**Background**

A consumer brand wants an entry-level robot vacuum cleaner with a charging dock, for people in flats who want floors kept clean between thorough cleanings. It will be made under contract by a moulder and assembler of small household appliances. That maker's presses inject one material at a time. Its assembly line is manual, so sub-units must be built and tested on the bench.

**Goals**

- Vacuum hard floors and short carpet, and wipe hard floors in the same pass when the user wishes.
- Travel at 0.25 m/s or more, and cross 15 mm door sills when not wiping.
- Run 1.5 hours on a charge from a 14.4 V supply, drawing about 25 W. Recharge within 12 hours.
- Find the dock unaided, and stay off stairs.
- Notice furniture at a touch of 5 N or less.
- Hold half a litre of dirt, about 0.2 kg.
- Let the user empty it and clear hair from it without tools.

**Constraints**

- Volume: 50,000 a year.
- The robot must pass under furniture 100 mm off the floor and between chair legs 370 mm apart, flexible bristles not counted.
- The robot weighs at most 3.5 kg empty, and is carried in one hand.
- The dock stands flat against a wall, within 240 mm wide, 160 mm deep and 150 mm high.
- Both robot and dock accept the brand's 24 V, 0.5 A adapter with its angled 5.5 × 2.1 mm plug.
- Use is indoors, among dust, hair and damp floors. Household safety standard IEC 60335-2-2 applies, and exposed charging parts must be safe to touch.
- Price aim: 45 euros ex works for robot and dock, without adapter.

The designer's answer:

## What the brief asks in numbers

A 3 kg robot with 0.2 kg of dirt weighs 31 N. On short carpet I allow a drag of 0.2 of that, about 6 N. At a 15 mm sill I assume that the two driven wheels carry everything, 15.7 N each. The carrying handle sees 31 N, doubled when snatched.

The 100 mm headroom forces brush, battery and dirt to lie side by side. The price aim settles navigation first.

| Choice | Taken | Alternative, and why it loses |
|---|---|---|
| Navigation | Random path, touch guard, infrared sensors | A laser turret about 20 mm high on the deck, whose crown is at 78.5 mm, leaves 1.5 mm of headroom, and none once the deck rises 8 mm for the taller bin; it also adds a sensor and a faster processor |
| 14.4 V pack | 12 NiMH cells, 640 g | Four lithium cells save about 0.4 kg, but need cell protection and lithium shipping; the mass limit doesn't require them |
| Fan | Inside the dirt bin | A fan in the chassis needs another sealed duct joint |
| Brush motor | Above the tunnel, through gears | In line, its 53 mm length takes at least 25 mm of brush width, and its can hangs 4 mm off the floor |

## Balancing a full bin

The body is a 320 mm round. The bin fills the rear, the wheels stand near the middle, and a caster carries the nose. The battery lies between caster and brush, its centre 77 mm ahead of the axle. That gives 640 g × 77 mm = 49,000 g mm, against roughly 45,000 for the full bin, or 47,000 once its walls and filter grow by 8 mm, some 24 g at 85 mm. The two wheel motors, 100 g at 55 mm, add 5,500 in front, so the caster stays loaded. The main board lies above the battery.

## Wheels that meet a sill

Each wheel is a module whose gear case is also its suspension arm. It swings about the motor's axis, so the motor lead hardly moves. Three spur stages, 12:52, 13:52 and 13:45, give 60:1. The 5,000 rpm motor turns the 66 mm tyre at 83 rpm, or 0.29 m/s.

The 2 W motor gives 3.8 mN m. Times 60, at 73 percent efficiency, that is 0.17 N m, against 0.12 rated. The rated torque pushes 3.6 N per wheel, 7.3 N in all, enough for the carpet.

At the sill, the lever from step edge to axle is √(33² − 18²) = 27.7 mm. The wheel needs 15.7 N × 27.7 mm = 0.43 N m, and I estimate a peak of 0.5. Torque suffices, barely. If both wheels meet the edge squarely, grip needs a friction coefficient of 27.7 / 18 = 1.5, more than plain rubber can be trusted to give, so the tyre has lugs to hook on the edge. A 22 degree chamfer and two skids lift the nose first.

A tension spring pulls 27.5 mm × 0.54 N/mm = 15 N at 21 mm from the pivot. That presses the tyre down with 5.7 N, and a little more by the coil's initial tension, still less than its load, so the arm normally rests on its upper stop. It drops 24 mm over a hollow and then works a lift switch. The axle is 6 mm steel in two sintered bushes.

## Brushes, dirt and air

The roller carries two rubber blades and two bristle strips. Three equal gears set its motor 38.4 mm higher. The motor gives 7 W at 1,000 rpm, or 0.067 N m, against 0.05 rated.

The side brush turns at 200 rpm through a worm and a 40-tooth wheel. A 1 W motor gives 1.2 mN m × 40 = 0.048 N m before worm losses. At an assumed 40 percent efficiency, 0.02 remains, as rated.

Hair also winds round the side brush and the caster's roller, where a screw or a closed pin hole would call for a tool. The side brush therefore snaps onto a fork at the end of its shaft. Each of the two prongs gives way by 0.4 mm at an estimated 8 N; barbs sloped at 45 degrees, with a friction of 0.2, raise that by half, so the brush comes off at 2 × 8 N × 1.5 = 24 N. The caster's roller pulls out downward with its pin. The slots that grip the pin have throats 0.25 mm narrower than it, and I estimate 5.5 N at each of their four edges, 22 N in all. The robot's weight presses the pin into its seat, away from the throats.

Air passes from tunnel to dust room, filter, impeller and rear slots. The impeller's tip runs at π × 0.052 m × 200/s = 33 m/s, so its pressure can't exceed 1.2 × 33² = 1.3 kPa. The brush must do the lifting on carpet.

The wiping plate hangs on two thin leaves moulded with it, and clips off. Its pressure is little more than its own weight.

## Feeling furniture and meeting the dock

The front guard slides 4 mm. Two arms joined by one spring push it out, and a vane on each cuts a light beam after about 1 mm. The spring pulls 11.1 mm × 0.22 N/mm = 2.4 N; through the arms, the guard resists with 2.4 N at rest and 3.0 N fully in, plus the coil's initial tension. At full speed the robot carries ½ × 3 × 0.29² = 0.13 J, about ten times what the spring absorbs. Six obstacle sensors therefore slow it first, and chassis buttresses take the rest.

The dock sends three infrared beams. Two sprung bars, one above the other, meet contacts on the robot's nose; their width forgives sideways error. Each bar pushes 1.3 N at rest and 2.2 N at the end of its 3 mm travel. Together they rival the guard's spring, so software must accept a partly pressed guard while docked.

## What each material is for

At 50,000 a year, a 45 s cycle takes 625 hours, so one cavity per large part is enough. Walls are mostly 2 to 3 mm, with 0.6 to 1 degree of draft on most ribs and bosses. Where mould halves shut on each other, most faces lean 3 degrees or more.

| Pieces | Material | Process |
|---|---|---|
| Shell, chassis, guard, bin, dock | ABS | Injection moulding |
| Handle | PC-ABS | Injection moulding |
| Key panel, bin lid, infrared windows | PC | Injection moulding |
| Gear cases, impeller | PA6-GF30 | Injection moulding |
| Gears | Acetal and PA6 | Injection moulding |
| Tyres, guard skin | Natural rubber | Pressed in moulds |
| Blades, seals, cloth | Rubber, foam, felt | Die cutting |
| Roller core | ABS | Extruded, sawn |
| Axles, worm | Steel, brass | Turning |
| Contacts | Brass, phosphor bronze | Stamped, nickel plated |

The presses inject one material at a time, so the guard's rubber skin is a separate piece, bonded on. Motors, battery, filter, bushes, switches and screws are bought.

## Wiring, assembly and service

Most leads plug into the edges of the main board, with slack at guard and wheel arms. Two leaf contacts feed the fan, so the bin pulls out without a plug.

Wheel modules, brush drive, guard and fan unit are built aside, where their motors and sensors can be tested through their own sockets, tags or contacts. Sensors, caster and bay roof go into the chassis, then brush drives, wheels, main board and guard. The bin slides in before six screws from below close the shell. Battery, roller, side brush and wiping plate follow.

The bin, its fan unit and the main brush's guard come off by catches. The side brush and the caster's roller pull off by hand. The battery is under a screwed door.

## Check against the brief

| Target | Verdict |
|---|---|
| Under 100 mm | Met: 89 mm at the receiver hood, 97 mm with the taller bin asked for below |
| Through 370 mm | Met: 327 mm from nose buffer to bin tab |
| Robot 3.5 kg | To be tested; estimate 3.0 kg |
| Carried in one hand | To be tested: the handle sits 78 mm ahead of the middle, so the robot hangs nose up; strap, lugs and shell screws have yet to be calculated for the snatched 62 N |
| 0.25 m/s | Met: 0.29 m/s at rated motor speed |
| 15 mm sill | To be tested: tyre grip, and a thin torque margin. The brush guard, 5.4 mm off the floor, meets the sill before the tyres do; while it bears weight, only the springs' 5.7 N presses each tyre down, so the push up its ramps must be worked out before release |
| 14.4 V, 25 W, 1.5 h | Met by calculation: 14.4 V × 1.7 A = 24.5 W; 50 Wh / 25 W = 2.0 h with a new pack |
| Charge in 12 h | Met by calculation: 3.5 Ah × 1.2 / 0.45 A = 9.3 h |
| Half a litre, 0.2 kg | Volume missed: 97 cm² × 46 mm, less draft and rounding, is 0.44 litre; the fan takes the middle of the bin. Bin, filter, fan unit, bay walls, bay roof and shell must stand 8 mm taller: 97 cm² × 54 mm, less draft and rounding, is 0.51 litre |
| Touch of 5 N | To be tested: 2.6 N head-on at the switching point, plus initial tension; flank blows work one arm |
| Stairs, finding the dock | To be tested: four floor sensors, three beams |
| Vacuuming | To be tested; suction stays under 1.3 kPa |
| Wiping | To be tested; pressure is light |
| Dust, damp floors | To be tested: the floor sensors look down through open tubes, which need windows if dirt or splashes blind them |
| No tools | Met for bin, filter and main brush; met by calculation for the side brush, which comes off at 24 N, and for the caster's roller, at 22 N. Tests must show that they stay on when crossing a sill |
| Dock size, flat to wall | Met: 213 × 140 × 127 mm, within 240 × 160 × 150; plug sunk in a niche |
| 24 V adapter | Sockets met: one on each. Power not shown: the pack takes up to 0.45 A × 20 V = 9 W and the 5 V circuits 1.5 W of its 12 W; converter losses and the dock's own draw must fit in the last 1.5 W |
| Safety standard | To be tested; the bars carry at most 2.4 mA until the dock senses the robot. The circuit must also keep the pack's voltage off the robot's bare nose contacts, which isn't shown yet |
| 45 euros | Not costed, and must be before tooling is ordered; simple navigation, brushed motors and the NiMH pack serve it |

The model that follows still has the low bin. I won't release it for tooling until the bin, and all that must rise with it, are redrawn.

design.py (build123d, millimetres) builds the pieces and their assembly, and ends with product, the parts list, where each made piece names the folder of its shop programs. Its other words: bodies: what moves as one, the first standing still; joins: how the copies of a body hold; joints: a tree, each at 0 in the pose drawn; stops: copies that meet at the end of a range; couples: gears, screws, belts and cables; followers: pushed along until they touch; rolls: how it runs on the floor; springs: their two ends; cables: drawn only; order: each copy with the way it comes from, and how far; show: about six seconds of the product at work; along: threaded on before the wire is fixed; bends: pressed aside as the other moves; limbs: a latch, tab or flap that bends as part of its piece; yearly: how many are made in a year; spec: the ratings, loads, sizes and flows of such a product; drives: what moves each axis; tools: tool points with their payload. Part 1 of 4:

FILE: design.py
"""Robot vacuum cleaner with its charging dock. The nose points to -x, the left side is -y."""
from functools import cache
from math import acos, asin, atan2, cos, degrees, hypot, pi, radians, sin, tan

from build123d import *


def polar(r, angle, x=0, y=0):
    return x + r * cos(radians(angle)), y + r * sin(radians(angle))


DRAFT = 0.6  # ribs, bosses and inner walls
SHUT = 3  # lean of the edges at which the halves of a mould shut on each other
WALL = 2.4  # side wall, and the wells of the chassis
PLATE = 3.0  # deck and chassis floor
THIN = 2.0  # inner walls and covers
COVE, SMALL_COVE, RIB_COVE = 1.2, 0.8, 0.6  # inside corners of walls, of thin walls and of ribs
BOSS, PILOT, CLEAR = 6.4, 2.3, 3.2  # for 2.9 tapping screws
SMALL_BOSS, SMALL_PILOT, SMALL_CLEAR = 4.8, 1.75, 2.4  # for 2.2 tapping screws
GLASS_PILOT = 1.85  # the same screws in filled nylon
PIN_HOLE = 1.97  # grips a knurled 2 mm pin
BOARD = 1.6
CATCH_W, CATCH_HIGH, CATCH_SPAN, BARB = 8, 13, 6, 0.6  # the hairpin catches of brush guard, mop and bin lid

# Body
RADIUS, HEM, LEAN = 160, 15, 0.065  # the wall starts HEM above the floor and leans in by LEAN
RIM_Z, RIM_ROUND, GROOVE_R = 76.4, 6.5, 148
DECK_Z, CROWN = 77.2, 1.3
BROW = 67.3  # upper edge of the openings for guard and bin
BELLY = 12.4  # underside of the chassis
FLOOR = BELLY + PLATE
RIM_TOP = 33  # the chassis rim behind the guard
SHELL_POSTS = [(x, s * y) for x, y in ((-107, 82), (22, 99.5), (97.4, 103)) for s in (-1, 1)]
SHELL_POST_Z = 62

RIB_RING, RIB_Z = 143, 70.6  # ribs under the deck
DECK_RIBS = ((7, 112), (22, 118), (58, 112), (68, 103), (90, 86), (106, 92), (122, 106))  # angle and inner end
SWITCH_ANGLE, SWITCH_R, SWITCH_TOP = 61, 152, 40
SWITCH_Z, ROCKER_Y, JACK_Y = 27, -6.5, 11.3

# Panel, handle and receiver
PANEL_Z, PANEL_T = 80.4, 1.8
PANEL_FRONT, PANEL_CORNER, PANEL_SHOULDER = -136.5, (-113, 80), (17, 73)
PANEL_REAR, PANEL_ROUND = 36, 48
SEAT_Z = PANEL_Z - PANEL_T
CEILING = SEAT_Z - 1.7
KEYS, KEY_D = [(9.4, y) for y in (-37.3, 0, 37.3)], 19
RING_X, RING_D = -30, 33
RING_W, RING_DEEP = 1.8, 0.7
RING_LEGS = [polar((RING_D - RING_W) / 2, a, RING_X) for a in range(0, 360, 90)]
RING_LEG = 6.2
PANEL_SPRUE = (RING_X - 22, 0)  # its stub lies in a hole of the shell's seat
WELL_FRONT, WELL_REAR = -87.2, -66.3
WELL_HALF, WELL_BOW = 62.5, 6.4
STRAP_FRONT, STRAP_REAR, STRAP_Z = -86.7, -69.8, 81
STRAP_ARCH, STRAP_T = 4.4, 3
STRAP_MIDDLE = 4.4  # its thickness there
STRAP_EASE = 1.8  # its rear edge is so much thinner, and lets a fingertip under it
HANDLE_X, HANDLE_LIFT = -78.2, 18  # it pulls straight up on two legs, until their lugs meet the shell's roof
LEG_W, LEG_Y, LUG_Y, LUG_T = 14, (58.7, 61.9), 65.5, 3.4
LUG_TOP = CEILING - HANDLE_LIFT
TRAY_Z, DISH_Z = 72.7, 66
TRAY_SCREWS, TRAY_EAR_Z = [(HANDLE_X, -72), (HANDLE_X, 72)], TRAY_Z - THIN
HOOD_X, HOOD_Z = -106, 74.4
HOOD_LONG, HOOD_R = 28, 15.2
RECEIVER_X, RECEIVER_Z, UNDER_BOARD_Z = -119, 71.2, 72.4  # the top faces of receiver board and key board
MIRROR_X, MIRROR_D, MIRROR_TOP = -118, 7, 85  # the receiver's lens
RECEIVER_SCREWS = [(RECEIVER_X, -19), (RECEIVER_X, 19)]
KEY_BOARD = (-51, 26, -46, 46)
KEY_BOARD_SCREWS = [(x, y) for x in (-44, 20) for y in (-19, 19)]

# Guard
STROKE = 4
GUARD_IN, SKIN_T, GUARD_LOW = 3.3, 1.2, 16.5
GUARD_TOP, GUARD_END = 66.6, 5
GUARD_BACK = GUARD_IN + SKIN_T + 2.2
STUD_ROWS, STUD_PITCH, STUDS_A_SIDE = (28.5, 58.3), 4.15, range(3, 21)
LENS_Z, LENS_LONG, LENS_HIGH = 44.7, 65, 15
LENS_GATE = LENS_LONG / 2 - 0.4
LENS_ANGLES = (-72, -45, -18, 18, 45, 72)
SENSOR_R, SENSOR_PITCH, SENSOR_BOARD = 147, 17, (23, 11)
TAB_POSTS, TAB_Z, SPIGOT = [(-119, -71), (-119, 71)], GUARD_TOP - THIN, 5
TONGUE, TONGUE_LONG = (-22, 139), 10  # the guard's ends slide here between wheel covers and shell
BUTTRESS_Y, BUTTRESS_TOP = 25.5, 57  # they end the guard's stroke
BUFFER_REACH, BUFFER_HALF = 160.4, 20  # a rubber rib between the nose contacts meets a wall before they do
NOSE_REACH, SHORT_STRIP = 154.7, 21
STRIP_T, STRIP_HIGH = 0.4, 8  # contact strips
TAG_W, TAG_FOLD = 3, 2.5
ARM_PIVOT, ARM_Z, ARM_TIP_ANGLE = (-124, 29), 60, 23
ARM_EYE, VANE, BEAM_Y, VANE_LEAD = (-135, 22), (-104.5, 36), 24, 0.9

# Wheel modules, in their own frame: origin on the motor's face, x to the axle, z outboard. But for the tyre
WHEEL_D, TYRE_W, TYRE_Z = 66, 16, 15.5
TYRE_GAP = 1.8  # between the tyre and the outer wall of its well
RIM_D, LUGS = 53, 24
PIVOT_X, PIVOT_Z = -43, 40
CASE_Y, DROP = 113.7, 27
STAGES = ((0.5, 12, 52), (0.6, 13, 52), (0.7, 13, 45))  # module, pinion, wheel: 60 to 1
SHIFT = 0.35  # profile shift of the pinions
PINION_Z, FIRST_Z = (2.6, 7.4), (3.6, 7)  # the faces of the toothed wheels
SECOND_Z, THIRD_Z, GEAR_ENDS = (7.9, 11.7), (2.4, 7.4), (2.2, 12.3)
GEAR_HUB_R, AXLE_HUB_R = 3.7, 5.8
GEAR_GATE_R, AXLE_GATE_R = GEAR_HUB_R - 0.6, AXLE_HUB_R - 0.5  # the gates lie outside the faces that run
SHAFTS = [sum(m * (a + b) / 2 for m, a, b in STAGES[:k]) for k in range(4)]
ARM = SHAFTS[3]
ARM_LEAN = degrees(asin((PIVOT_Z - WHEEL_D / 2) / ARM))
AXLE_X = PIVOT_X + ARM * cos(radians(ARM_LEAN))
NOSE_R, TAIL_R, SEAM_Z = 16.3, 20, 5.5
CASE_T, COLLAR_D, TRUNNION_D = 14.5, 28.4, 8
HORN, HORN_D, HOOK_Z = (-3.2, 21.2), 7, 9
CASE_SCREWS = [(x, s * y) for x, y in (HORN, (68, 18.4)) for s in (-1, 1)]
AXLE_D, AXLE_FLAT = 5.96, 5
AXLE_ENDS, FLAT_START = (-0.6, 25.6), 18
BUSH_D, BUSH_LONG = 9, 4
BUSH_SEATS, AXLE_HUB = (-1, 12.3), (3.15, 12.15)
MOTOR_D, MOTOR_LONG, MOTOR_SCREWS = 24.4, 30.8, [(0, -8.5), (0, 8.5)]  # size 370
ENCODER_Z, ENCODER_BOARD, TERMINALS = -32, (-9, 21, -10, 10), [(0, -7.5), (0, 7.5)]
COVER_TOP = 69
COVER_EASE, EASE_END = 0.5, (-25, -22)  # the well alone guides the gear case: the cover stands off its lid, and off its collar as far back as this
COVER_SCREWS = [(-65.4, 112), (-18, 106.8), (52, 115)]
SPRING_Y, ANCHOR_X, ANCHOR_D = CASE_Y + HOOK_Z, 40.2, 4
TOWER, ANCHOR_Z = (34, 46.45, 111.45, 126), 57.5  # the anchor stands on a tower of the chassis, which also locates the cover
MICRO_SWITCH, LEVER_W, LEVER_LONG, LEVER_FREE = (6.5, 5.8, 12.8), 4, 12.7, 6  # size D2F, with a curled lever

# Main brush
BRUSH_X, BRUSH_Z = 2, 18
TUNNEL_R, TUNNEL_ENDS = 19.5, (-82, 85.5)
BLADE_R, BRISTLE_R = BRUSH_Z, BRUSH_Z + 0.2  # the blades skim the floor, the bristles bend on it
CORE_D, CORE_ENDS, CORE_HOLE = 20, (-77.2, 74.8), 7
GROOVE_W, GROOVE_FLOOR = 2, 6
DRIVE_SQUARE, JOURNAL_D = 6, 5
BLOCK, BLOCK_LONG = 9.8, 8
TRANSFER_M, TRANSFER_TEETH = 0.8, 24
TRANSFER_R, TRANSFER_T = 12.8, 9
FLANGE_HALF, FOOT_Y = 24.4, 20.5
FOOT_X, FOOT_Z = 6, 7
TRANSFER_PITCH = TRANSFER_M * TRANSFER_TEETH
TRANSFER_FACE = (WALL + 0.2, TRANSFER_T - 0.2)
TRANSFER_SCREWS = [(k * TRANSFER_PITCH, y) for k in (0.6, 1.5) for y in (-15, 15)]
HUB_BUSH, STUB_BUSH = (15, 12, 2.5), (7, 4, 2)  # outside, bore and length
IDLER_PIN, IDLER_PIN_Z = (3, 10), 0.3
THROAT_X, THROAT_HALF, THROAT_LOW = 8, 68, 27
THROAT_TOP, BAY_X, MOUTH_Z = 39, 36, BELLY - 7
FRAME_FRONT, FRAME_TOE_Y, FRAME_TOE_W = -24, 60, 12  # the brush guard hooks in at the front and clips in at the rear
FRAME_CATCH, FRAME_RAMPS = (31, 75.5), (-72, -36, 0, 36, 72)

# Side brush, in its own frame: origin on the floor under its axis
SIDE_AT, SIDE_TURN, SIDE_R = (-84, 102), -25, 64  # the tufts reach 6 past the side of the body
WORM_Z, SIDE_HALF = 27, 9.5
WORM_M, WORM_TEETH, WORM_FACE = 0.6, 40, 2.5
WORM_PITCH_D, WORM_ENDS, WORM_HUB_D = 7, (-12.5, 5), 5
WORM_LONG = 10
WORM_X, SIDE_MOTOR_Y = (WORM_M * WORM_TEETH + WORM_PITCH_D) / 2, -14.5
WORM_BORE = 1.984  # a 5/64 inch drill: tight on the 2 mm shaft
SIDE_SCREWS = [(-4, 18.3), (-0.6, -30), (26, 2)]
SIDE_HUB_R, SIDE_HUB_Z = 13, 3.6
SIDE_CATCH_Z, FORK_GAP = 6.4, 1.7  # the hub is held between the shaft's shoulder and the barbs of its fork, which lie under this height
TUFT_ROOT, TUFT_SLOPE, TUFT_D, TUFT_ANGLES = (6, 9), 20, 3, (130, 250, 10)

# Caster, battery, main board, cliff sensors and mop
CASTER_X, CASTER_WELL_R, CASTER_ROOF = -124, 18.5, 27
SOCKET_TOP, TRAIL, ROLLER_D = 37, 6, 20
ROLLER_W, STEM_D = 12, 4
BATTERY = (-98.5, -30, -71.5, 40.5)
BATTERY_TOP = 47
DOOR_SCREWS = [(-86, -77.5), (-42, 46.5)]
BELL_Z = BELLY + 1.4  # lower edge of the caster's bell
BOW_FOOT, BOW_SLOPE, SKID_Y, SKID_Z = 141, 22, 21.7, 3.5  # a chamfer and two skids lift the nose over a 15 mm threshold
NOTCH_X, PLUG_X, PLUG_Y, PLUG_Z = -50, -78, 35, 22.5  # the pack's lead and its plug
CELL_D, CELL_LONG = 17, 67.4  # size 4/3 A
CELL_ROW = [BATTERY[2] + 9.25 + k * CELL_D for k in range(6)]
MAIN_BOARD, MAIN_BOARD_Z = (-113, -19, -66, 66), 52.4
MAIN_BOARD_SCREWS = [(x, s * y) for x, y in ((-109, 61), (-25.8, 36)) for s in (-1, 1)]
SOCKETS = {  # the mouths on the main board's edges: x, y, and the way they face
    **{name: (MAIN_BOARD[0], y, 180) for name, y in (("left near eye", -50), ("left inner cliff", -40), ("receiver", -9), ("nose", 8), ("right inner cliff", 40),
                                                     ("right near eye", 50))},
    **{name: (MAIN_BOARD[1], y, 0) for name, y in (("brush", -16), ("fan", 0), ("switch", 22), ("battery", 48))},
    **{f"{hand} {name}": (x, y, facing) for hand, y, facing in (("left", MAIN_BOARD[2], 270), ("right", MAIN_BOARD[3], 90))
       for name, x in (("middle eye", -100), ("far eye", -64), ("outer cliff", -54.5), ("lift", -46), ("wheel", -35))},
    "side": (-91.3, MAIN_BOARD[3], 90), "keys": (-40, -38, 270),
}
SENSOR_SOCKET, RECEIVER_SOCKET, ENCODER_SOCKET = (0, -2.6, 270), (RECEIVER_X - 8, -9, 180), (ENCODER_BOARD[1], 0, 0)
# Every lead joins pins of the same number, so that one list serves the sockets at both its ends
KEY_PINS, WHEEL_PINS = ("+5V", "KEY1", "KEY2", "KEY3", "RING", "GND"), ("M1", "+5V", "HALL", "GND", "M2")
SENSOR_PINS, RECEIVER_PINS = ("LAMPS", "OUT", "GND"), ("+5V", "REMOTE", "GND", "GND")  # the second ground keeps a sensor's plug out of the receiver's socket
CLIFF_ANGLE, CLIFF_R, OUTER_CLIFF = 21, 141, (-44, 136)  # one pair looks down ahead of the caster, the other ahead of the tyres
CLIFF_Z, EYE_PITCH = 21.5, 5.6
MOP, MOP_Z, CLOTH_T = (52, 97, -82, 82), 2.8, 3  # the pad floats on two leaf springs, which are one with it and with its bar
MOP_BAR, MOP_BAR_Z, MOP_CATCH_Y = (40, 49), BELLY - PLATE, 106
MOP_LEAF, MOP_LEAF_T = (MOP_BAR[1], 90, 88, 100), 1

# Bin and fan unit
BIN_HALF, BIN_LOW, BIN_TOP = 114.2, 13, 66.7
FAN_HALF, GRILLE_LOW, TAB_END = 42, 15.7, 163
VENT_COLUMNS, VENT_W, VENT_PITCH = 4, 16.5, 19
VENT_ROWS, VENT_H, VENT_LOW = 6, 1.7, 22
VENT_RISE = 3.5
LATCH_HALF, LATCH_LOW, LATCH_STROKE = 15, 51, 4
LATCH_X, LEDGE_T = 146, 3.6
BIN_DRAW = 240  # drawn so far, it has room for its open lid
BIN_X, TUB_HALF, TUB_R = 38, 89, 148
TUB_LOW, TUB_TOP, BIN_WALL = FLOOR + 0.1, 63.7, WALL
TUB_ROUND, LID_T = 4.4, 1.8
LID_X, LID_Z = 40.4, 63.5
FILTER_X, FAN_X = (66.6, 76.6), 85
COLLAR_X, DAM_X = FILTER_X[1] + 1.9, 147
BAY_HALF, BAY_END = TUB_HALF + 0.4, 103
ROOF_Z = 67.5
ROOF_SCREWS = [(x, y) for x in (50, 78) for y in (-93.6, 93.6)]
ROOF_TOP = ROOF_Z + WALL
IMPELLER_X, IMPELLER_D = 120, 52
BLADES, EYE_D = 9, 26
FAN_LOW, SHROUD_Z, PLATE_Z = TUB_LOW + BIN_WALL, 27, 38.5
PLATE_T, FAN_TOP = 2.4, 63.5
FAN_FLOOR, FAN_LEDGE = FAN_LOW + 1.6, 39.5
BIN_SPRUE_X, FAN_GATE_X = 110, 154  # the fan housing's gate lies over the step in the bin's tab
FAN_SCREWS = [(x, s * 34.5) for x in (92.5, 139) for s in (-1, 1)]
TAB_HALF, TAB_ROOT = 8, 126  # the tab is a catch that holds the fan unit in
FAN_TOE_Y, FAN_TOE_W, FAN_TOE_X = 28, 14, (128, 146.5)  # toes of the fan unit, under the bin's floor
FAN_HEEL = (FAN_TOE_X[1] + 2, TUB_LOW - 2.1)  # their lowest edge
LID_CATCH = (110, 96)
FLAP_T, FLAP_ROOT = 0.5, THROAT_TOP + 4
FAN_CONTACTS, LEAF_X, LEAF_Z = [(98, -12), (98, 12)], 70, 72.3
LEAF_T, LEAF_W, LEAF_R = 0.3, 6, 1

# Dock, in its own frame: the back of the tower is x = 0
DOCK_AT = (-312, -9, 0)
TRIP = 300
CHEEK = ((0, 50.5, 89.5), (75, 49, 86), (116, 40, 90), (121.5, 2, 40))  # Bezier net: height, depth, half width
BAND = ((51.3, 0), (51, 78), (43.5, 120), (-2, 125))
BAND_HALF, BAND_CROWN, BAND_ROUND = 48.3, 2.4, 3
WINDOW_LOW, WINDOW_HALF = 76.5, 33.5
WINDOW_FLARE, WINDOW_T = 0.165, 1.4
BARS, BAR_LONG, BAR_HIGH = (50.5, 68), 86, 11
BAR_FACE, BAR_STROKE, LONG_STRIP = 53, 3, 79
DOCKED_RISE, DOCKED_PITCH = 10.4, 3.5  # with its caster on the ramp, the robot's nose is so much higher and tipped so far
NOSE_CONTACTS = [z - DOCKED_RISE for z in BARS]
RAMP_Z, RAMP_LONG, RAMP_BACK_HALF = 7.5, 136, 92
RAMP_FRONT_HALF, RAMP_ROUND, RAMP_BLEND, LIP_Z = 113, 40, 50, 17
TOWER_FOOT, BACK_FOOT = 1.8, 2.5
TOWER_GATE_Y = CHEEK[0][2] - 1  # under the tower's foot, over a recess of the base
TOWER_SCREWS = ([(-70, 16), (70, 16)], [(-59, 97), (59, 97)])
TOWER_BOSS_X = (28, 16)
LIP_SCREWS = [(-54, 12.5), (54, 12.5)]
BAFFLE_X, BAFFLE_SCREWS, BAR_POSTS = 28, [(-56, 60), (56, 60)], [(-28, 0), (28, 0)]
BAR_WIRE_Y, DOCK_JACK_Z = -38, 32
DOCK_FEET = [(x, s * y) for x, y in ((14, 57), (97.5, 62)) for s in (-1, 1)]
DOCK_FOOT_T, BASE_LOW = 3, 0.4
NICHE, LIP_SEAT = 14, -1.45  # an angled plug and the screw heads lie sunk, so that the dock stands against a wall
NICHE_ENDS = (-12, 52)  # room for the plug's arm and strain relief
BEAM_Z, BEAMS = 88, (-11, 0, 11)
FIN_X, FIN_T, BEAM_SLOT, BEAM_WINDOW = (18.5, 37), 1.6, 2.2, 11
DOCK_BOARD_X, DOCK_BOARD_SCREWS, DOCK_SOCKETS = 9, [(-28, 88), (28, 88)], (24, -24)


# ---------------------------------------------------------------- sketches and features

def facing_up(face):
    return face if face.normal_at().Z > 0 else -face


def rounded(face, r, near):
    return face.fillet_2d(r, [min(face.vertices(), key=lambda v: hypot(v.X - p[0], v.Y - p[1])) for p in near])


def outline(*points):
    """A polygon; a point's third number rounds that corner."""
    face = Face(Wire.make_polygon([p[:2] for p in points]))
    for p in points:
        if len(p) > 2 and p[2]:
            face = rounded(face, p[2], [p])
    return facing_up(face)


def bowed(*points):
    """A closed outline; a point given as a list is the middle of an arc between its neighbours."""
    ring, edges, k = [*points, points[0]], [], 0
    while k < len(points):
        arc = isinstance(ring[k + 1], list)
        edges.append(Edge.make_three_point_arc(ring[k], tuple(ring[k + 1]), ring[k + 2]) if arc else Edge.make_line(ring[k], ring[k + 1]))
        k += 1 + arc
    return facing_up(Face(Wire(edges)))


def rect(x0, x1, y0, y1, r=0):
    return outline((x0, y0, r), (x1, y0, r), (x1, y1, r), (x0, y1, r))


def square(x, y, w, h, r=0):
    return rect(x - w / 2, x + w / 2, y - h / 2, y + h / 2, r)


def disc(x, y, d):
    return Face(Wire.make_circle(d / 2, Plane((x, y, 0))))


def discs(points, d):
    return [disc(x, y, d) for x, y in points]


def slot(a, b, d, d2=None):
    """Two circles and their common tangents."""
    r, r2 = d / 2, (d2 or d) / 2
    way, spread = degrees(atan2(b[1] - a[1], b[0] - a[0])), degrees(acos((r - r2) / hypot(b[0] - a[0], b[1] - a[1])))
    return bowed(polar(r, way + spread, *a), list(polar(r, way + 180, *a)), polar(r, way - spread, *a),
                 polar(r2, way - spread, *b), list(polar(r2, way, *b)), polar(r2, way + spread, *b))


def flatted(d, across):
    """A circle with a flat on its +y side."""
    y = across - d / 2
    x = (d * d / 4 - y * y) ** 0.5
    return bowed((-x, y), [0, -d / 2], (x, y))


def grown(face, by):
    return facing_up(Face(face.outer_wire().offset_2d(by, kind=Kind.INTERSECTION))) if by else face


def flipped(face):
    return facing_up(face.mirror(Plane.XZ))


def both(face):
    return [face, flipped(face)]


def turned(face, angle, x=0, y=0):
    return Pos(x, y) * Rot(0, 0, angle) * face


def prism(face, start, end, taper=0, along="z"):
    """The face drawn from start to end, narrowing by taper degrees. Along x it is sketched in (y, z), along y in (x, z)."""
    plane, way = {"x": (Plane.YZ, 1), "y": (Plane.XZ, -1), "z": (Plane.XY, 1)}[along]
    solid = Solid.extrude(face, (0, 0, way * (end - start)))
    if taper:
        sides = [f for f in solid.faces() if abs(f.normal_at().Z) < 0.5]
        solid = solid.draft(sides, Plane((0, 0, 0), z_dir=(0, 0, way * (end - start))), taper)
    return plane.location * Pos(0, 0, way * start) * solid


def prisms(faces, *sizes, **words):
    return [prism(f, *sizes, **words) for f in (faces if isinstance(faces, list) else [faces])]


def pad(faces, *sizes, **words):
    add(prisms(faces, *sizes, **words))


def pocket(faces, *sizes, **words):
    add(prisms(faces, *sizes, **words), mode=Mode.SUBTRACT)


def cut(*solids):
    add(list(solids), mode=Mode.SUBTRACT)


def keep(solid):
    add(solid, mode=Mode.INTERSECT)


def spun(face, x=0, y=0):
    """A profile in (radius, height), revolved about an upright axis."""
    return Pos(x, y) * Solid.revolve(Plane.XZ.location * face, 360, Axis.Z)


def at_height(shape, z):
    return ShapeList(e for e in shape.edges() if all(abs((e @ u).Z - z) < 1e-4 for u in (0, 0.5, 1)))


def blunt(solid, z, r, along=None):
    """The solid with its edges at height z rounded: all, or those along an axis."""
    edges = at_height(solid, z)
    return solid.solid().fillet(r, edges.filter_by(along) if along else edges)


def roots(shape, z, way=1):
    """The edges along which walls rise from height z, or hang from it."""
    return [e for f in shape.faces() if way * (f.center().Z - z) > 0.2 for e in at_height(f, z)]


def uprights(shape, near):
    """The upright edges nearest to those points of the plan."""
    edges = [e for e in shape.edges() if abs((e % 0.5).Z) > 0.9 and e.length > 5]
    return [min(edges, key=lambda e: hypot(e.center().X - x, e.center().Y - y)) for x, y in near]


def footed(solid, z, r):
    """A solid that stands in a floor whose top is at height z, with a fillet round its root. The fillet dips a hair into the floor, so that it can cross others."""
    plan, low = square(0, 0, 4 * RADIUS, 4 * RADIUS), z - r / 40
    standing = solid.fuse(prism(plan, low - PLATE, low)).solid()
    return (standing.fillet(r, roots(standing, low)) & prism(plan, z - r / 80, z + RADIUS)).solid()


def boss(x, y, root, tip, d):
    """A drafted boss, d across at the tip."""
    return prism(disc(x, y, d), tip, root, -1 if abs(tip - root) < 20 else -DRAFT)


def bosses(points, root, tip, d=BOSS):
    add([boss(x, y, root, tip, d) for x, y in points])


def pilots(points, mouth, bottom, d=PILOT):
    """Drafted holes for tapping screws, with a lead-in; d is their size half way down."""
    step, lean = 0.4 if bottom > mouth else -0.4, abs(bottom - mouth) / 2 * tan(radians(0.8))
    cut(*[spun(outline((0, mouth), (d / 2 + 0.35, mouth), (d / 2 + lean, mouth + step), (d / 2 - lean, bottom), (0, bottom)), x, y) for x, y in points])


def bezier(net, t):
    weights = ((1 - t) ** 3, 3 * t * (1 - t) ** 2, 3 * t * t * (1 - t), t ** 3)
    return [sum(w * p[i] for w, p in zip(weights, net)) for i in range(len(net[0]))]


def wall_r(z, inset=0):
    return RADIUS - (z - HEM) * LEAN - inset


def drum(inset, z0=0, z1=BROW + 2):
    """The cone of the side wall, set in by inset."""
    return Rot(0, 0, 41) * spun(outline((0, z0), (wall_r(z0, inset), z0), (wall_r(z1, inset), z1), (0, z1)))


def mirrored(points):
    return [(x, s * y) for s in (-1, 1) for x, y in points]


def face_of(shape):
    return facing_up(shape.face())


def gear_outline(module, teeth, shift=0, thin=0.08, phase=0):
    """Involute teeth at 20 degrees, one of them on +x; phase turns them by that part of a pitch. Each is thin x module under size."""
    angle, pitch_r = radians(20), module * teeth / 2
    base, root, tip = pitch_r * cos(angle), pitch_r + module * (shift - 1.25), pitch_r + module * (shift + 1)
    involute = lambda a: tan(a) - a
    half = lambda r: degrees((pi / 2 + 2 * shift * tan(angle) - thin) / teeth + involute(angle) - involute(acos(min(base / r, 1))))
    low = max(base, root)
    mid, points = (low + tip) / 2, []
    for k in range(teeth):
        a = (k + phase) * 360 / teeth
        rise = [polar(low, a - half(low)), list(polar(mid, a - half(mid))), polar(tip, a - half(tip))]
        fall = [polar(tip, a + half(tip)), list(polar(mid, a + half(mid))), polar(low, a + half(low))]
        points += [polar(root, a - half(low)), *rise, *fall, polar(root, a + half(low))] if root < low else rise + fall
    return bowed(*points)


def dish(inner, outer, mouth, floor):
    """Cores a ring out of a gear or wheel."""
    lean = abs(mouth - floor) * 0.05
    cut(spun(outline((inner, mouth), (outer, mouth), (outer - lean, floor), (inner + lean, floor))))


def gate_groove(x, face, way):
    """A ring in a case's wall, round the gear that stands at x: the vestige of that gear's gate runs in it."""
    cut(spun(outline((GEAR_GATE_R - 0.7, face), (GEAR_GATE_R + 0.9, face), (GEAR_GATE_R + 0.8, face + way * 0.4), (GEAR_GATE_R - 0.6, face + way * 0.4)), x))


def ribbon(points, t, r):
    """The side view of a bent strip, t thick, whose middle runs through points; r is the inside radius of its bends."""
    middle = Wire.make_polygon(points, close=False)
    corners = [v for v in middle.vertices() if any(hypot(v.X - x, v.Y - y) < 1e-6 for x, y in points[1:-1])]
    middle = middle.fillet_2d(r + t / 2, corners)
    side = lambda e, u, s: tuple(e.position_at(u) + Vector(0, 0, s * t / 2).cross(e.tangent_at(u)))[:2]
    edges, ring = middle.order_edges(), []
    for s, run in ((1, edges), (-1, edges[::-1])):
        ring.append(side(run[0], s < 0, s))
        for e in run:
            ring += [list(side(e, 0.5, s))] * (e.geom_type == GeomType.CIRCLE) + [side(e, s > 0, s)]
    return bowed(*ring)


def catch_width(low):
    """Drafts a catch's sides both ways from z = 0."""
    plan = square(0, 0, 30, CATCH_W)
    return prism(plan, 0, CATCH_HIGH + 1, SHUT).fuse(prism(plan, 0, low, SHUT))


def hairpin_catch(grip, tab):
    """It stands on z = 0 and passes a slot whose edge is x = 0. Its barb lies on the wall, which is grip thick; a finger on its tab frees it."""
    foot, top, seat, t = -CATCH_SPAN, CATCH_HIGH, grip + 0.05, 1.2
    side = outline((foot, 0), (foot + 0.5, top, 1.5), (-2, top, 1.5), (-0.5, seat + 3.3), (BARB, seat + 0.6), (BARB, seat + 0.15), (-0.1, seat), (-0.2, -tab, 0.4),
                   (-0.2 - t, -tab, 0.4), (-0.3 - t, seat), (-1.95 - t, top - t, 0.4), (foot + 0.45 + t, top - t, 0.4), (foot + t, 0))
    return prism(side, -CATCH_W, CATCH_W, along="y") & catch_width(-tab - 1)


def catch_hollow(grip):
    """Inside the hairpin and under its barb."""
    side = outline((0.6 - CATCH_SPAN, -1), (1.1 - CATCH_SPAN, CATCH_HIGH - 0.6), (-2.7, CATCH_HIGH - 0.6), (-0.8, grip + 0.3), (BARB, grip + 0.3), (BARB + 0.3, -1))
    return prism(side, -CATCH_W, CATCH_W, along="y") & catch_width(-2)


def catch_slot(more=0):
    return rect(-CATCH_SPAN - 0.5, 0, -CATCH_W / 2 - 0.15 - more, CATCH_W / 2 + 0.15 + more)


def notch(x, z, d, y0, y1):
    """A round opening along y, whose axis lies in a mould's parting. Its ends lean both ways, so that the halves can shut on them."""
    plan = rect(x - d, x + d, y0, y1)
    return prism(disc(x, z, d), y0, y1, along="y") & prism(plan, z, z + d, SHUT).fuse(prism(plan, z, z - d, SHUT))


def twins(solid):
    return [solid, solid.mirror(Plane.XZ)]


# ---------------------------------------------------------------- top shell and what it carries

def panel_outline(grow=0):
    (x0, y0), (x1, y1) = PANEL_CORNER, PANEL_SHOULDER
    face = bowed((x0, -y0), [PANEL_FRONT, 0], (x0, y0), (x1, y1), [PANEL_REAR, 0], (x1, -y1))
    return grown(rounded(face, PANEL_ROUND, [(x1, y1), (x1, -y1)]), grow)


def well_outline(grow=0):
    corners = [(x, y) for x in (WELL_FRONT, WELL_REAR) for y in (-WELL_HALF, WELL_HALF)]
    face = bowed(corners[0], [WELL_FRONT - WELL_BOW, 0], corners[1], corners[3], [WELL_REAR + WELL_BOW, 0], corners[2])
    return grown(rounded(face, 1.5, corners), grow)


def hood_outline(grow=0):
    """The hood's foot: an oval nose and a hollow back."""
    size = (1 - ((PANEL_Z - 0.9 - HOOD_Z) / HOOD_R) ** 2) ** 0.5
    oval = Face(Wire.make_ellipse(HOOD_LONG * size + grow, HOOD_R * size + grow, Plane((HOOD_X, 0, 0))))
    return facing_up((oval - disc(HOOD_X + 29, 0, 64 - 2 * grow)).face())


def shell_body(inset=0):
    """The turned form of the shell; with inset, the room under it."""
    top, deck = RIM_Z - inset * 1.1, DECK_Z - inset * PLATE / WALL
    corner = (wall_r(top, inset), top)
    groove = [(GROOVE_R + 1.4, top), [GROOVE_R, top - 0.5]] if not inset else [(GROOVE_R - 0.5, top)]
    crown = CROWN - inset * 0.3
    low = HEM - 5 * bool(inset)
    profile = bowed((0, low), (wall_r(low, inset), low), corner, *groove, (GROOVE_R - 1.8 - inset, deck), [GROOVE_R / 2, deck + 0.75 * crown], (1, deck + crown),
                    (0, deck + crown))
    return spun(rounded(profile, RIM_ROUND - inset, [corner]))


def guard_opening():
    return prism(outline((-200, 0), (-2.2, 0), (-3, BROW, 16), (-200, BROW)), -200, 200, along="y")


def bin_opening():
    return prism(outline((-BIN_HALF - 1, 0), (BIN_HALF + 1, 0), (BIN_HALF + 0.3, BROW), (-BIN_HALF - 0.3, BROW)), 90, 200, along="x")


def switch_opening():
    return Rot(0, 0, SWITCH_ANGLE) * prism(outline((-18.6, 0), (18.6, 0), (18, SWITCH_TOP - 3, 2), (-18, SWITCH_TOP - 3, 2)), 140, 170, along="x")


def make_top_shell():
    with BuildPart() as shell:
        add(shell_body())
        cut(Pos(45, 0, DECK_Z) * Rot(0, 1, 0) * Pos(-45, 0, 0) * prism(panel_outline(13), 0, 2.5, -82))  # trough round the plinth
        pad(panel_outline(1), PANEL_Z, DECK_Z - 0.6, -64)  # plinth
        cut(shell_body(WALL))
        pocket(panel_outline(4.5), CEILING - 3, CEILING, 30)
        pocket(panel_outline(0.15), PANEL_Z, SEAT_Z)
        pad([well_outline(1.3), hood_outline(1.4)], SEAT_Z, PANEL_Z + 0.1)  # white rims
        pocket(well_outline(), CEILING + 1.5, PANEL_Z + 1, -1)
        pocket(well_outline(), CEILING + 1.5, CEILING - 1)
        pocket(hood_outline(0.15), PANEL_Z + 1, PANEL_Z - 0.9)
        pocket(hood_outline(-1.6), PANEL_Z, CEILING - 1)
        pocket(discs(KEYS, 12) + discs(RING_LEGS, 3) + [disc(*PANEL_SPRUE, 5)], PANEL_Z, CEILING - 1)
        cut(guard_opening(), bin_opening(), switch_opening())
        ribs = [turned(rect(start, RIB_RING + 0.5, -0.8, 0.8), s * angle) for angle, start in DECK_RIBS for s in (-1, 1)]
        pad([face_of(disc(0, 0, 2 * RIB_RING + 1.6) - disc(0, 0, 2 * RIB_RING - 1.6)), *ribs], DECK_Z - 2.4, RIB_Z, DRAFT)
        bosses(SHELL_POSTS[:2], CEILING + 0.3, SHELL_POST_Z)
        bosses(SHELL_POSTS[2:], DECK_Z - 1.2, SHELL_POST_Z)
        pilots(SHELL_POSTS, SHELL_POST_Z, DECK_Z - 3)
        for points, tip in ((KEY_BOARD_SCREWS, UNDER_BOARD_Z), (RECEIVER_SCREWS, RECEIVER_Z), (TRAY_SCREWS, TRAY_Z)):
            bosses(points, CEILING, tip, SMALL_BOSS)
            pilots(points, tip, SEAT_Z - 0.75, SMALL_PILOT)
        pad(both(square(*TONGUE, 1.6, 5)), DECK_Z - 2.4, GUARD_TOP + 0.15, DRAFT)  # keeps the guard's ends down
        pad(rect(LATCH_X + 2.3, LATCH_X + 4.1, -12, 12), BROW + 0.2, DECK_Z - 2.4, -DRAFT)  # catch for the bin's latch
        add(prism(turned(rect(SWITCH_R - 2, 160, -0.6, 0.6), SWITCH_ANGLE), SWITCH_TOP + 0.1, RIM_Z,
                  -DRAFT) & shell_body(1.2))  # keeps the switch plate down
    return shell.part


def make_key_panel():
    with BuildPart() as panel:
        pad(panel_outline(), SEAT_Z, PANEL_Z)
        pocket([well_outline(1.45), hood_outline(1.55)], SEAT_Z, PANEL_Z)
        pocket(discs(KEYS, KEY_D), PANEL_Z, PANEL_Z - 0.35, 45)  # finger dishes of the touch keys
        cut(spun(rect(RING_D / 2 - RING_W - 0.15, RING_D / 2 + 0.15, PANEL_Z - RING_DEEP, PANEL_Z), RING_X))
        pocket(discs(RING_LEGS, RING_W), SEAT_Z, PANEL_Z)
    return panel.part


def make_light_ring():
    """Light guide of the status ring; its four legs stand over the lamps of the key board."""
    with BuildPart() as ring:
        add(spun(rect(RING_D / 2 - RING_W, RING_D / 2, -RING_DEEP, 0.4)))
        pad(discs([(x - RING_X, y) for x, y in RING_LEGS], RING_W - 0.1), -RING_DEEP, -RING_LEG, 1)
    return ring.part


def hood_body(inset=0):
    half = facing_up((Face(Wire.make_ellipse(HOOD_LONG - inset, HOOD_R - inset)) & rect(-50, 10, 0, 50)).face())
    egg = Pos(HOOD_X, 0, HOOD_Z) * Rot(-90, 0, 0) * Solid.revolve(half, 360, Axis.X)
    return egg - prism(disc(HOOD_X + 29, 0, 64 + 2 * inset), PANEL_Z - 0.9, PANEL_Z + 12, -15) - prism(disc(HOOD_X + 29, 0, 64 + 2 * inset), PANEL_Z - 0.9, 50)


def make_receiver_hood():
    with BuildPart() as hood:
        add(hood_body())
        keep(prism(rect(-150, -90, -30, 30), PANEL_Z - 0.9, 100))
        cut(hood_body(1.3))
    return hood.part


def make_receiver_lens():
    """Its hollow cone mirrors beams from all round down on the receiver."""
    x, r = MIRROR_X, MIRROR_D / 2
    with BuildPart() as lens:
        pad(hood_outline(-1.68), CEILING, CEILING + 2.4)
        pad(disc(x, 0, MIRROR_D), MIRROR_TOP, CEILING + 2.4, -DRAFT)
        cut(spun(outline((0, MIRROR_TOP - r + 0.4), (r - 0.4, MIRROR_TOP), (0, MIRROR_TOP)), x))
    return lens.part


def arch(top, rise=STRAP_ARCH):
    """All that lies under the handle's arch, whose ends are at height top."""
    half = WELL_HALF - 0.5
    return prism(bowed((-half - 3, 50), (half + 3, 50), (half + 3, top - 0.1 * rise), [0, top + rise], (-half - 3, top - 0.1 * rise)), -110, -50, along="x")


def between_legs():
    """All that lies between the outer faces of the handle's legs."""
    return prism(rect(-110, -50, -LEG_Y[1], LEG_Y[1]), STRAP_Z + STRAP_ARCH + 1, 50, -DRAFT)


def make_handle():
    half, low = WELL_HALF - 0.5, LUG_TOP - LUG_T
    corners = [(x, y) for x in (STRAP_FRONT, STRAP_REAR) for y in (-half, half)]
    plan = rounded(bowed(corners[0], [STRAP_FRONT - 4.8, 0], corners[1], corners[3], corners[2]), 1.5, corners)
    under, ease = arch(STRAP_Z - STRAP_T, STRAP_ARCH + STRAP_T - STRAP_MIDDLE), Pos(STRAP_REAR - 7, 0, STRAP_Z)
    with BuildPart() as handle:
        pad(plan, TRAY_Z, 95)
        keep(arch(STRAP_Z))
        cut(under, ease * Rot(0, -degrees(atan2(STRAP_EASE, 7)), 0) * ease.inverse() * under & prism(rect(-110, -50, -49, 49), TRAY_Z, 90, 5))
        legs = prisms(both(rect(HANDLE_X - LEG_W / 2, HANDLE_X + LEG_W / 2, LEG_Y[0], LUG_Y, 0.6)), STRAP_Z - 1, low, DRAFT)
        add(legs)
        pad([f for x in (-4, 4) for f in both(square(HANDLE_X + x, LEG_Y[0] - 2, 1.6, 5))], STRAP_Z - 1, CEILING)  # it rests on these
        keep(between_legs())
        add([leg & prism(rect(-110, -50, -80, 80), low, LUG_TOP) for leg in legs])  # lugs
    return handle.part


def make_handle_tray():
    """The well under the handle, with a sleeve for each leg."""
    x0, x1 = HANDLE_X - LEG_W / 2, HANDLE_X + LEG_W / 2
    sleeves = both(rect(x0 - 3.4, x1 + THIN, LEG_Y[0] - THIN, LUG_Y + THIN, 1))
    with BuildPart() as tray:
        pad(well_outline(2.2), TRAY_EAR_Z, CEILING, 1)
        pad([slot((x, y), (x, y * 0.93), 7) for x, y in TRAY_SCREWS], TRAY_EAR_Z, TRAY_Z)
        dish = facing_up((well_outline(1.8) & rect(-110, -40, -54, 54)).face())
        dish = dish.fillet_2d(5.5, dish.vertices())
        add(blunt(prism(dish, TRAY_EAR_Z, DISH_Z, 20), DISH_Z, 1.5 * THIN))
        pocket(well_outline(0.1), CEILING, TRAY_Z, 1)
        cut(blunt(prism(grown(dish, -1.9), TRAY_Z, DISH_Z + THIN, 20), DISH_Z + THIN, THIN / 2))
        pad(sleeves, TRAY_EAR_Z, CEILING, 1)
        pad(sleeves, TRAY_EAR_Z, DISH_Z, 1)
        pocket(both(rect(x0, x1, LEG_Y[0], LUG_Y, 0.5)), DISH_Z, CEILING, -DRAFT)
        pocket(discs(TRAY_SCREWS, SMALL_CLEAR), TRAY_EAR_Z, TRAY_Z)
    return tray.part


# ---------------------------------------------------------------- guard (its own frame is centred STROKE ahead of the body)

def guard_ends():
    return prism(outline((GUARD_END + 0.4, GUARD_LOW), (200, GUARD_LOW), (200, 90), (GUARD_END - 0.5, 90)), -200, 200, along="y")


def lens_room(grow=0):
    half = (LENS_LONG - LENS_HIGH) / 2
    return prism(slot((-half, LENS_Z), (half, LENS_Z), LENS_HIGH + 2 * grow), -170, -140, along="x")


def guard_windows():
    """Openings behind the sensor windows, each with the way that its slide draws."""
    out = []
    for angle in LENS_ANGLES:
        (x0, y0), (x1, y1) = (polar(152.5, 180 - angle + s * 6) for s in (-1, 1))
        if abs(angle) > 60:
            out.append((prism(rect(min(x0, x1), max(x0, x1), LENS_Z - 5, LENS_Z + 5, 2), y0 * 0.85, y0 * 1.4, along="y"), "+Y" if y0 > 0 else "-Y"))
        else:
            out.append((prism(rect(min(y0, y1), max(y0, y1), LENS_Z - 5, LENS_Z + 5, 2), max(x0, x1) + 8, -190, -1, along="x"), "-X"))
    return out


def tag_slots(long):
    """Slots for the tags of a contact strip of that length, which lies along x."""
    return [square(s * (long / 2 + STRIP_T + 0.2), 0, 1.2, TAG_W + 0.1) for s in (-1, 1)]


def nose_x(z):
    """The seat of a nose contact. The two stand plumb, as the dock's bars do, once the ramp has tipped the robot."""
    return -NOSE_REACH - z * tan(radians(DOCKED_PITCH))


NOSE_GRIPS = [round(0.5 - wall_r(z, GUARD_BACK) - nose_x(z), 1) for z in NOSE_CONTACTS]


def nose_slots():
    return [prism(Pos(0, z) * f, -170, nose_x(z) + grip + 0.3, along="x") for z, grip in zip(NOSE_CONTACTS, NOSE_GRIPS) for f in tag_slots(SHORT_STRIP)]


def make_guard():
    with BuildPart() as guard:
        add(drum(GUARD_IN + SKIN_T, GUARD_LOW, GUARD_TOP))
        cut(drum(GUARD_BACK), guard_ends())
        flange = (disc(0, 0, 2 * wall_r(TAB_Z, GUARD_IN + SKIN_T + 1)) - disc(0, 0, 290)) & outline((0, 0), (-200, -290), (-200, 290))
        pad(facing_up(flange.face()), TAB_Z, GUARD_TOP)
        for x, y in TAB_POSTS:  # the slots centre the guard at rest, let it yaw about the far post, and never end its stroke
            pad(slot((x + STROKE, y), (x - 3, y), 15, 19), TAB_Z, GUARD_TOP)
            pocket(slot((x + STROKE, y), (x - 0.6, y), SPIGOT + 0.2, SPIGOT + 0.8), TAB_Z, GUARD_TOP)
        tongue = square(TONGUE[0] + STROKE / 2, TONGUE[1] + 7, TONGUE_LONG, 20, 2) & disc(0, 0, 2 * wall_r(TAB_Z, GUARD_IN + SKIN_T + 1))
        pad(both(face_of(tongue)), TAB_Z, GUARD_TOP)
        fillet(roots(guard, TAB_Z, -1), COVE)
        cut(*[room for room, _ in guard_windows()])
        for z in NOSE_CONTACTS:
            add(prism(square(0, z, SHORT_STRIP - 0.3, STRIP_HIGH + 1, 2.5), nose_x(z), -148, -DRAFT, along="x") - drum(GUARD_IN + SKIN_T + 1))
            pocket([square(y, z, 7.4, STRIP_HIGH - 2.8, 1) for y in (-4.6, 4.6)], nose_x(z), -wall_r(z, GUARD_IN + SKIN_T), 1, along="x")
        cut(*nose_slots())
    return guard.part


def make_guard_skin():
    """The rubber face of the guard, with its two rows of studs and a bead round each window."""
    stud = spun(outline((0, -0.8), (2.6, -0.8), (2.6, 0.3), (1.7, 2.4, 1), (0, 2.4)))
    angles = [s * k * STUD_PITCH for k in STUDS_A_SIDE for s in (-1, 1)]
    middle = sum(NOSE_CONTACTS) / 2
    root = wall_r(middle, GUARD_IN + SKIN_T / 2)
    buffer = spun(outline((root, middle - 3), (BUFFER_REACH, middle - 1.3, 1), (BUFFER_REACH, middle + 1.3, 1), (root, middle + 3)))
    bead = (drum(GUARD_IN - 0.4) - drum(GUARD_IN + SKIN_T / 2)) & lens_room(1.3)
    with BuildPart() as skin:
        add(drum(GUARD_IN, GUARD_LOW, GUARD_TOP))
        cut(drum(GUARD_IN + SKIN_T), guard_ends())
        cut(prism(rect(-STROKE, 10, -170, 170), 0, 68) - drum(GUARD_IN + 0.2))  # relief where it slides under the shell
        add([Rot(0, 0, a) * Pos(-wall_r(z, GUARD_IN), 0, z) * Rot(0, -90, 0) * stud for z in STUD_ROWS for a in angles])
        add([Rot(0, 0, a) * bead for a in LENS_ANGLES])
        add(buffer & prism(rect(-BUFFER_HALF, BUFFER_HALF, middle - 5, middle + 5), -150, -170, 5, along="x"))
        cut(*[Rot(0, 0, a) * lens_room(0.2) for a in LENS_ANGLES])
        pocket([square(0, z, SHORT_STRIP + 3, STRIP_HIGH + 1.4, 2.5) for z in NOSE_CONTACTS], -170, -140, along="x")
    return skin.part


def make_sensor_window():
    """Infrared-clear; its two posts carry an obstacle sensor."""
    screw, peg = (-SENSOR_PITCH / 2, LENS_Z), (SENSOR_PITCH / 2, LENS_Z)
    with BuildPart() as window:
        add(drum(GUARD_IN) & lens_room())
        cut(drum(GUARD_IN + SKIN_T))
        pocket(rect(LENS_GATE, LENS_LONG, LENS_Z - LENS_HIGH, LENS_Z + LENS_HIGH), -170, -140, along="x")  # a flat for the gate's vestige
        pad([disc(*screw, SMALL_BOSS), disc(*peg, 3.6)], -SENSOR_R, -wall_r(LENS_Z, GUARD_IN + SKIN_T - 0.3), -DRAFT, along="x")
        pad(disc(*peg, 2), -SENSOR_R, 2.2 - SENSOR_R, 2, along="x")
        pocket(disc(*screw, SMALL_PILOT), -SENSOR_R, -SENSOR_R - 5.8, along="x")
    return window.part


def make_sensor_blind():
    with BuildPart() as blind:
        pad(rect(0, 6.7, -2.6, 2.6, 0.5), -1.5, 1.5)
    return blind.part


def arm_tip():
    return polar(wall_r(ARM_Z + WALL, GUARD_BACK) - 3.02, 180 - ARM_TIP_ANGLE, -STROKE)


def make_right_bumper_arm():
    """Its tip rests on the guard, its eye takes the spring, and its vane cuts a light beam when the guard is pushed in."""
    with BuildPart() as arm:
        pad([slot(ARM_PIVOT, arm_tip(), 10, 6), slot(ARM_PIVOT, VANE, 8, 4.4), slot(ARM_PIVOT, ARM_EYE, 9, 5)], ARM_Z, ARM_Z + WALL)
        pad(rect(VANE[0] - 0.8, VANE[0] + 0.8, BEAM_Y + VANE_LEAD, VANE[1]), ARM_Z, ARM_Z + 4.5, DRAFT)
        pocket([disc(*ARM_PIVOT, SPIGOT + 0.2), disc(*ARM_EYE, 1.6)], ARM_Z, ARM_Z + WALL)
    return arm.part


def make_left_bumper_arm():
    with BuildPart() as arm:
        add(make_right_bumper_arm().mirror(Plane.XZ))
    return arm.part


def contact_strip(long, grip, folded=True):
    """A strip with round ends on z = 0; its two tags pass through a wall grip thick and are folded under it."""
    x, z = long / 2 + 1.5 * STRIP_T, STRIP_T / 2
    under = -grip - z
    leg = [(x, under), (x - TAG_FOLD, under)] if folded else [(x, under - TAG_FOLD + (2 - pi / 2) * 1.5 * STRIP_T)]
    side = ribbon([(-a, b) for a, b in leg[::-1]] + [(-x, z), (x, z)] + leg, STRIP_T, STRIP_T)
    with BuildPart() as strip:
        pad(side, -TAG_W / 2, TAG_W / 2, along="y")
        pad(square(0, 0, long, STRIP_HIGH, (STRIP_HIGH - TAG_W) / 2), 0, STRIP_T)
    return strip.part


def make_lower_nose_contact():
    return contact_strip(SHORT_STRIP, NOSE_GRIPS[0])


def make_upper_nose_contact():
    return contact_strip(SHORT_STRIP, NOSE_GRIPS[1])

# ---------------------------------------------------------------- chassis, and what is screwed to it

def on_arm(x, y, drop=0):
    """Where a point of the gear case, y up, lies in the side view."""
    a = radians(ARM_LEAN + drop)
    return PIVOT_X + x * cos(a) + y * sin(a), PIVOT_Z - x * sin(a) + y * cos(a)


LOW_HORN = on_arm(HORN[0], -HORN[1], DROP)
PIT_FRONT = LOW_HORN[0] - HORN_D / 2 - 0.14  # the horn meets this wall at full drop
PIT_WALL, PIT_STEP_X, PIT_REAR = 1.6, -30.6, 46.9
PIT_INNER, PIT_STEP_Y, PIT_OUTER = CASE_Y - 2.7, CASE_Y + CASE_T + 0.5, CASE_Y + TYRE_Z + TYRE_W + TYRE_GAP
LIFT_SWITCH_X, LIFT_SWITCH_Z = PIT_FRONT - 1, LOW_HORN[1] + 0.9  # the switch stands on edge: its face and its foot
CLIFF_SPOTS = [(OUTER_CLIFF[0], -OUTER_CLIFF[1], 270), *[(*polar(CLIFF_R, 180 - a), -a) for a in (-CLIFF_ANGLE, CLIFF_ANGLE)], (*OUTER_CLIFF, 90)]
FRAME_CATCHES = [Pos(x, y, BELLY) for x, y in mirrored([FRAME_CATCH])]
MOP_CATCHES = [Pos(sum(MOP_BAR) / 2, s * MOP_CATCH_Y, BELLY) * Rot(0, 0, 90 * s) for s in (-1, 1)]


def pit_outline(grow=0):
    """The right wheel's well."""
    return grown(outline((PIT_FRONT, PIT_INNER, 0.8), (PIT_REAR, PIT_INNER, 2), (PIT_REAR, PIT_OUTER, 2.4), (PIT_STEP_X, PIT_OUTER, 2.4), (PIT_STEP_X, PIT_STEP_Y, 3),
                         (PIT_FRONT, PIT_STEP_Y, 0.8)), grow)


def saddles():
    """The seats of the right gear case's collar and trunnion."""
    return [notch(PIVOT_X, PIVOT_Z, COLLAR_D + 0.2, CASE_Y - 5.2, CASE_Y - 1.4), notch(PIVOT_X, PIVOT_Z, TRUNNION_D + 0.2, CASE_Y + CASE_T, CASE_Y + CASE_T + 2.6)]


def tunnel(grow=0, past=0):
    r, low = TUNNEL_R + grow, BELLY - (not grow)
    foot = r / cos(radians(SHUT)) + (BRUSH_Z - low) * tan(radians(SHUT))
    side = bowed((BRUSH_X - foot, low), (BRUSH_X + foot, low), polar(r, SHUT, BRUSH_X, BRUSH_Z), [BRUSH_X, BRUSH_Z + r], polar(r, 180 - SHUT, BRUSH_X, BRUSH_Z))
    vault = (prism(side, -120, 120, along="y") & prism(rect(-40, 40, TUNNEL_ENDS[0] - past, TUNNEL_ENDS[1] + grow + 0.2), BELLY - 1, 45, DRAFT)).solid()
    return vault if grow else vault.fillet(SMALL_COVE, [e for e in vault.faces().sort_by(Axis.Y)[-1].edges() if e.center().Z > low + 1])


def block_pocket(grow=0):
    half = BLOCK / 2 + 0.2 + grow
    return prism(rect(BRUSH_X - half, BRUSH_X + half, 80, TUNNEL_ENDS[1] + BLOCK_LONG + 7.5 + grow), BELLY, BRUSH_Z + BLOCK / 2 + 0.1 + grow, DRAFT)


def battery_well(grow=0):
    return blunt(prism(grown(rect(*BATTERY, 1.8), grow), BELLY, BATTERY_TOP + grow, DRAFT), BATTERY_TOP + grow, COVE + grow)


def lead_notch():
    return prism(square(NOTCH_X, BATTERY[3] + 0.5, 10, 7, 1), PLUG_Z - 0.5, BATTERY_TOP + WALL + 1, -SHUT)


def under_bow(lift=0):
    """All that lies under the chamfer of the nose, which dies away toward the sides."""
    centre, run = 15, 18
    foot, low = BOW_FOOT + centre, BELLY + lift
    ring = spun(outline((foot, BELLY - 1), (foot + run + 1, BELLY - 1), (foot + run, low + run * tan(radians(BOW_SLOPE))), (foot, low)), centre)
    return ring & prism(rect(-200, -19, -200, 200), 0, 40, SHUT)


def caster_well(grow=0):
    return blunt(prism(disc(CASTER_X, 0, 2 * (CASTER_WELL_R + grow)), BELLY, CASTER_ROOF + grow, 1), CASTER_ROOF + grow, THIN / 2 + grow)


def cliff_place(x, y, facing):
    """A cliff sensor's board, lamp down; its socket faces that way."""
    return Pos(x, y, CLIFF_Z + BOARD) * Rot(0, 0, facing) * Rot(180, 0, 0) * Rot(0, 0, 90)


def cliff_spot(where, along, across=0):
    return tuple((cliff_place(*where) * Pos(along, across)).position)[:2]


def posts(points, tip, d):
    """Bosses on the chassis floor."""
    post = footed(boss(0, 0, FLOOR - 0.5, tip, d), FLOOR, SMALL_COVE)
    add([Pos(x, y) * post for x, y in points])


def tall_posts(points, tip, d=7):
    """Posts cored from below, with room left for a pilot hole from above."""
    posts(points, tip, d)
    pocket(discs(points, d - 3.2), tip - 11, BELLY, -DRAFT)


def side_spot(x, y):
    return polar(hypot(x, y), degrees(atan2(y, x)) + SIDE_TURN, *SIDE_AT)


TRANSFER_FEET = [(BRUSH_X + s * FOOT_Y, TUNNEL_ENDS[0] - FOOT_Z) for s in (-1, 1)]


def floor_ribs(rim):
    """They tie the posts to each other, to the wells and to the rim."""
    tab, shell, _, rear = TAB_POSTS[1], *SHELL_POSTS[1::2]
    board, (front_cover, _, rear_cover) = MAIN_BOARD_SCREWS[1], COVER_SCREWS
    chain = [(CASTER_X, CASTER_WELL_R + 1), ARM_PIVOT, board, tab, shell]
    right = [*zip(chain, chain[1:]), (ARM_PIVOT, (BATTERY[0] - 1, ARM_PIVOT[1])), (ROOF_SCREWS[1], rear_cover), (rear_cover, rear)]
    right += [(post, polar(rim, degrees(atan2(post[1], post[0])))) for post in (tab, shell)]
    left = [*right, (shell, front_cover), (front_cover, (front_cover[0], 1 - BATTERY[2]))]
    return right + [[(x, -y) for x, y in rib] for rib in left]
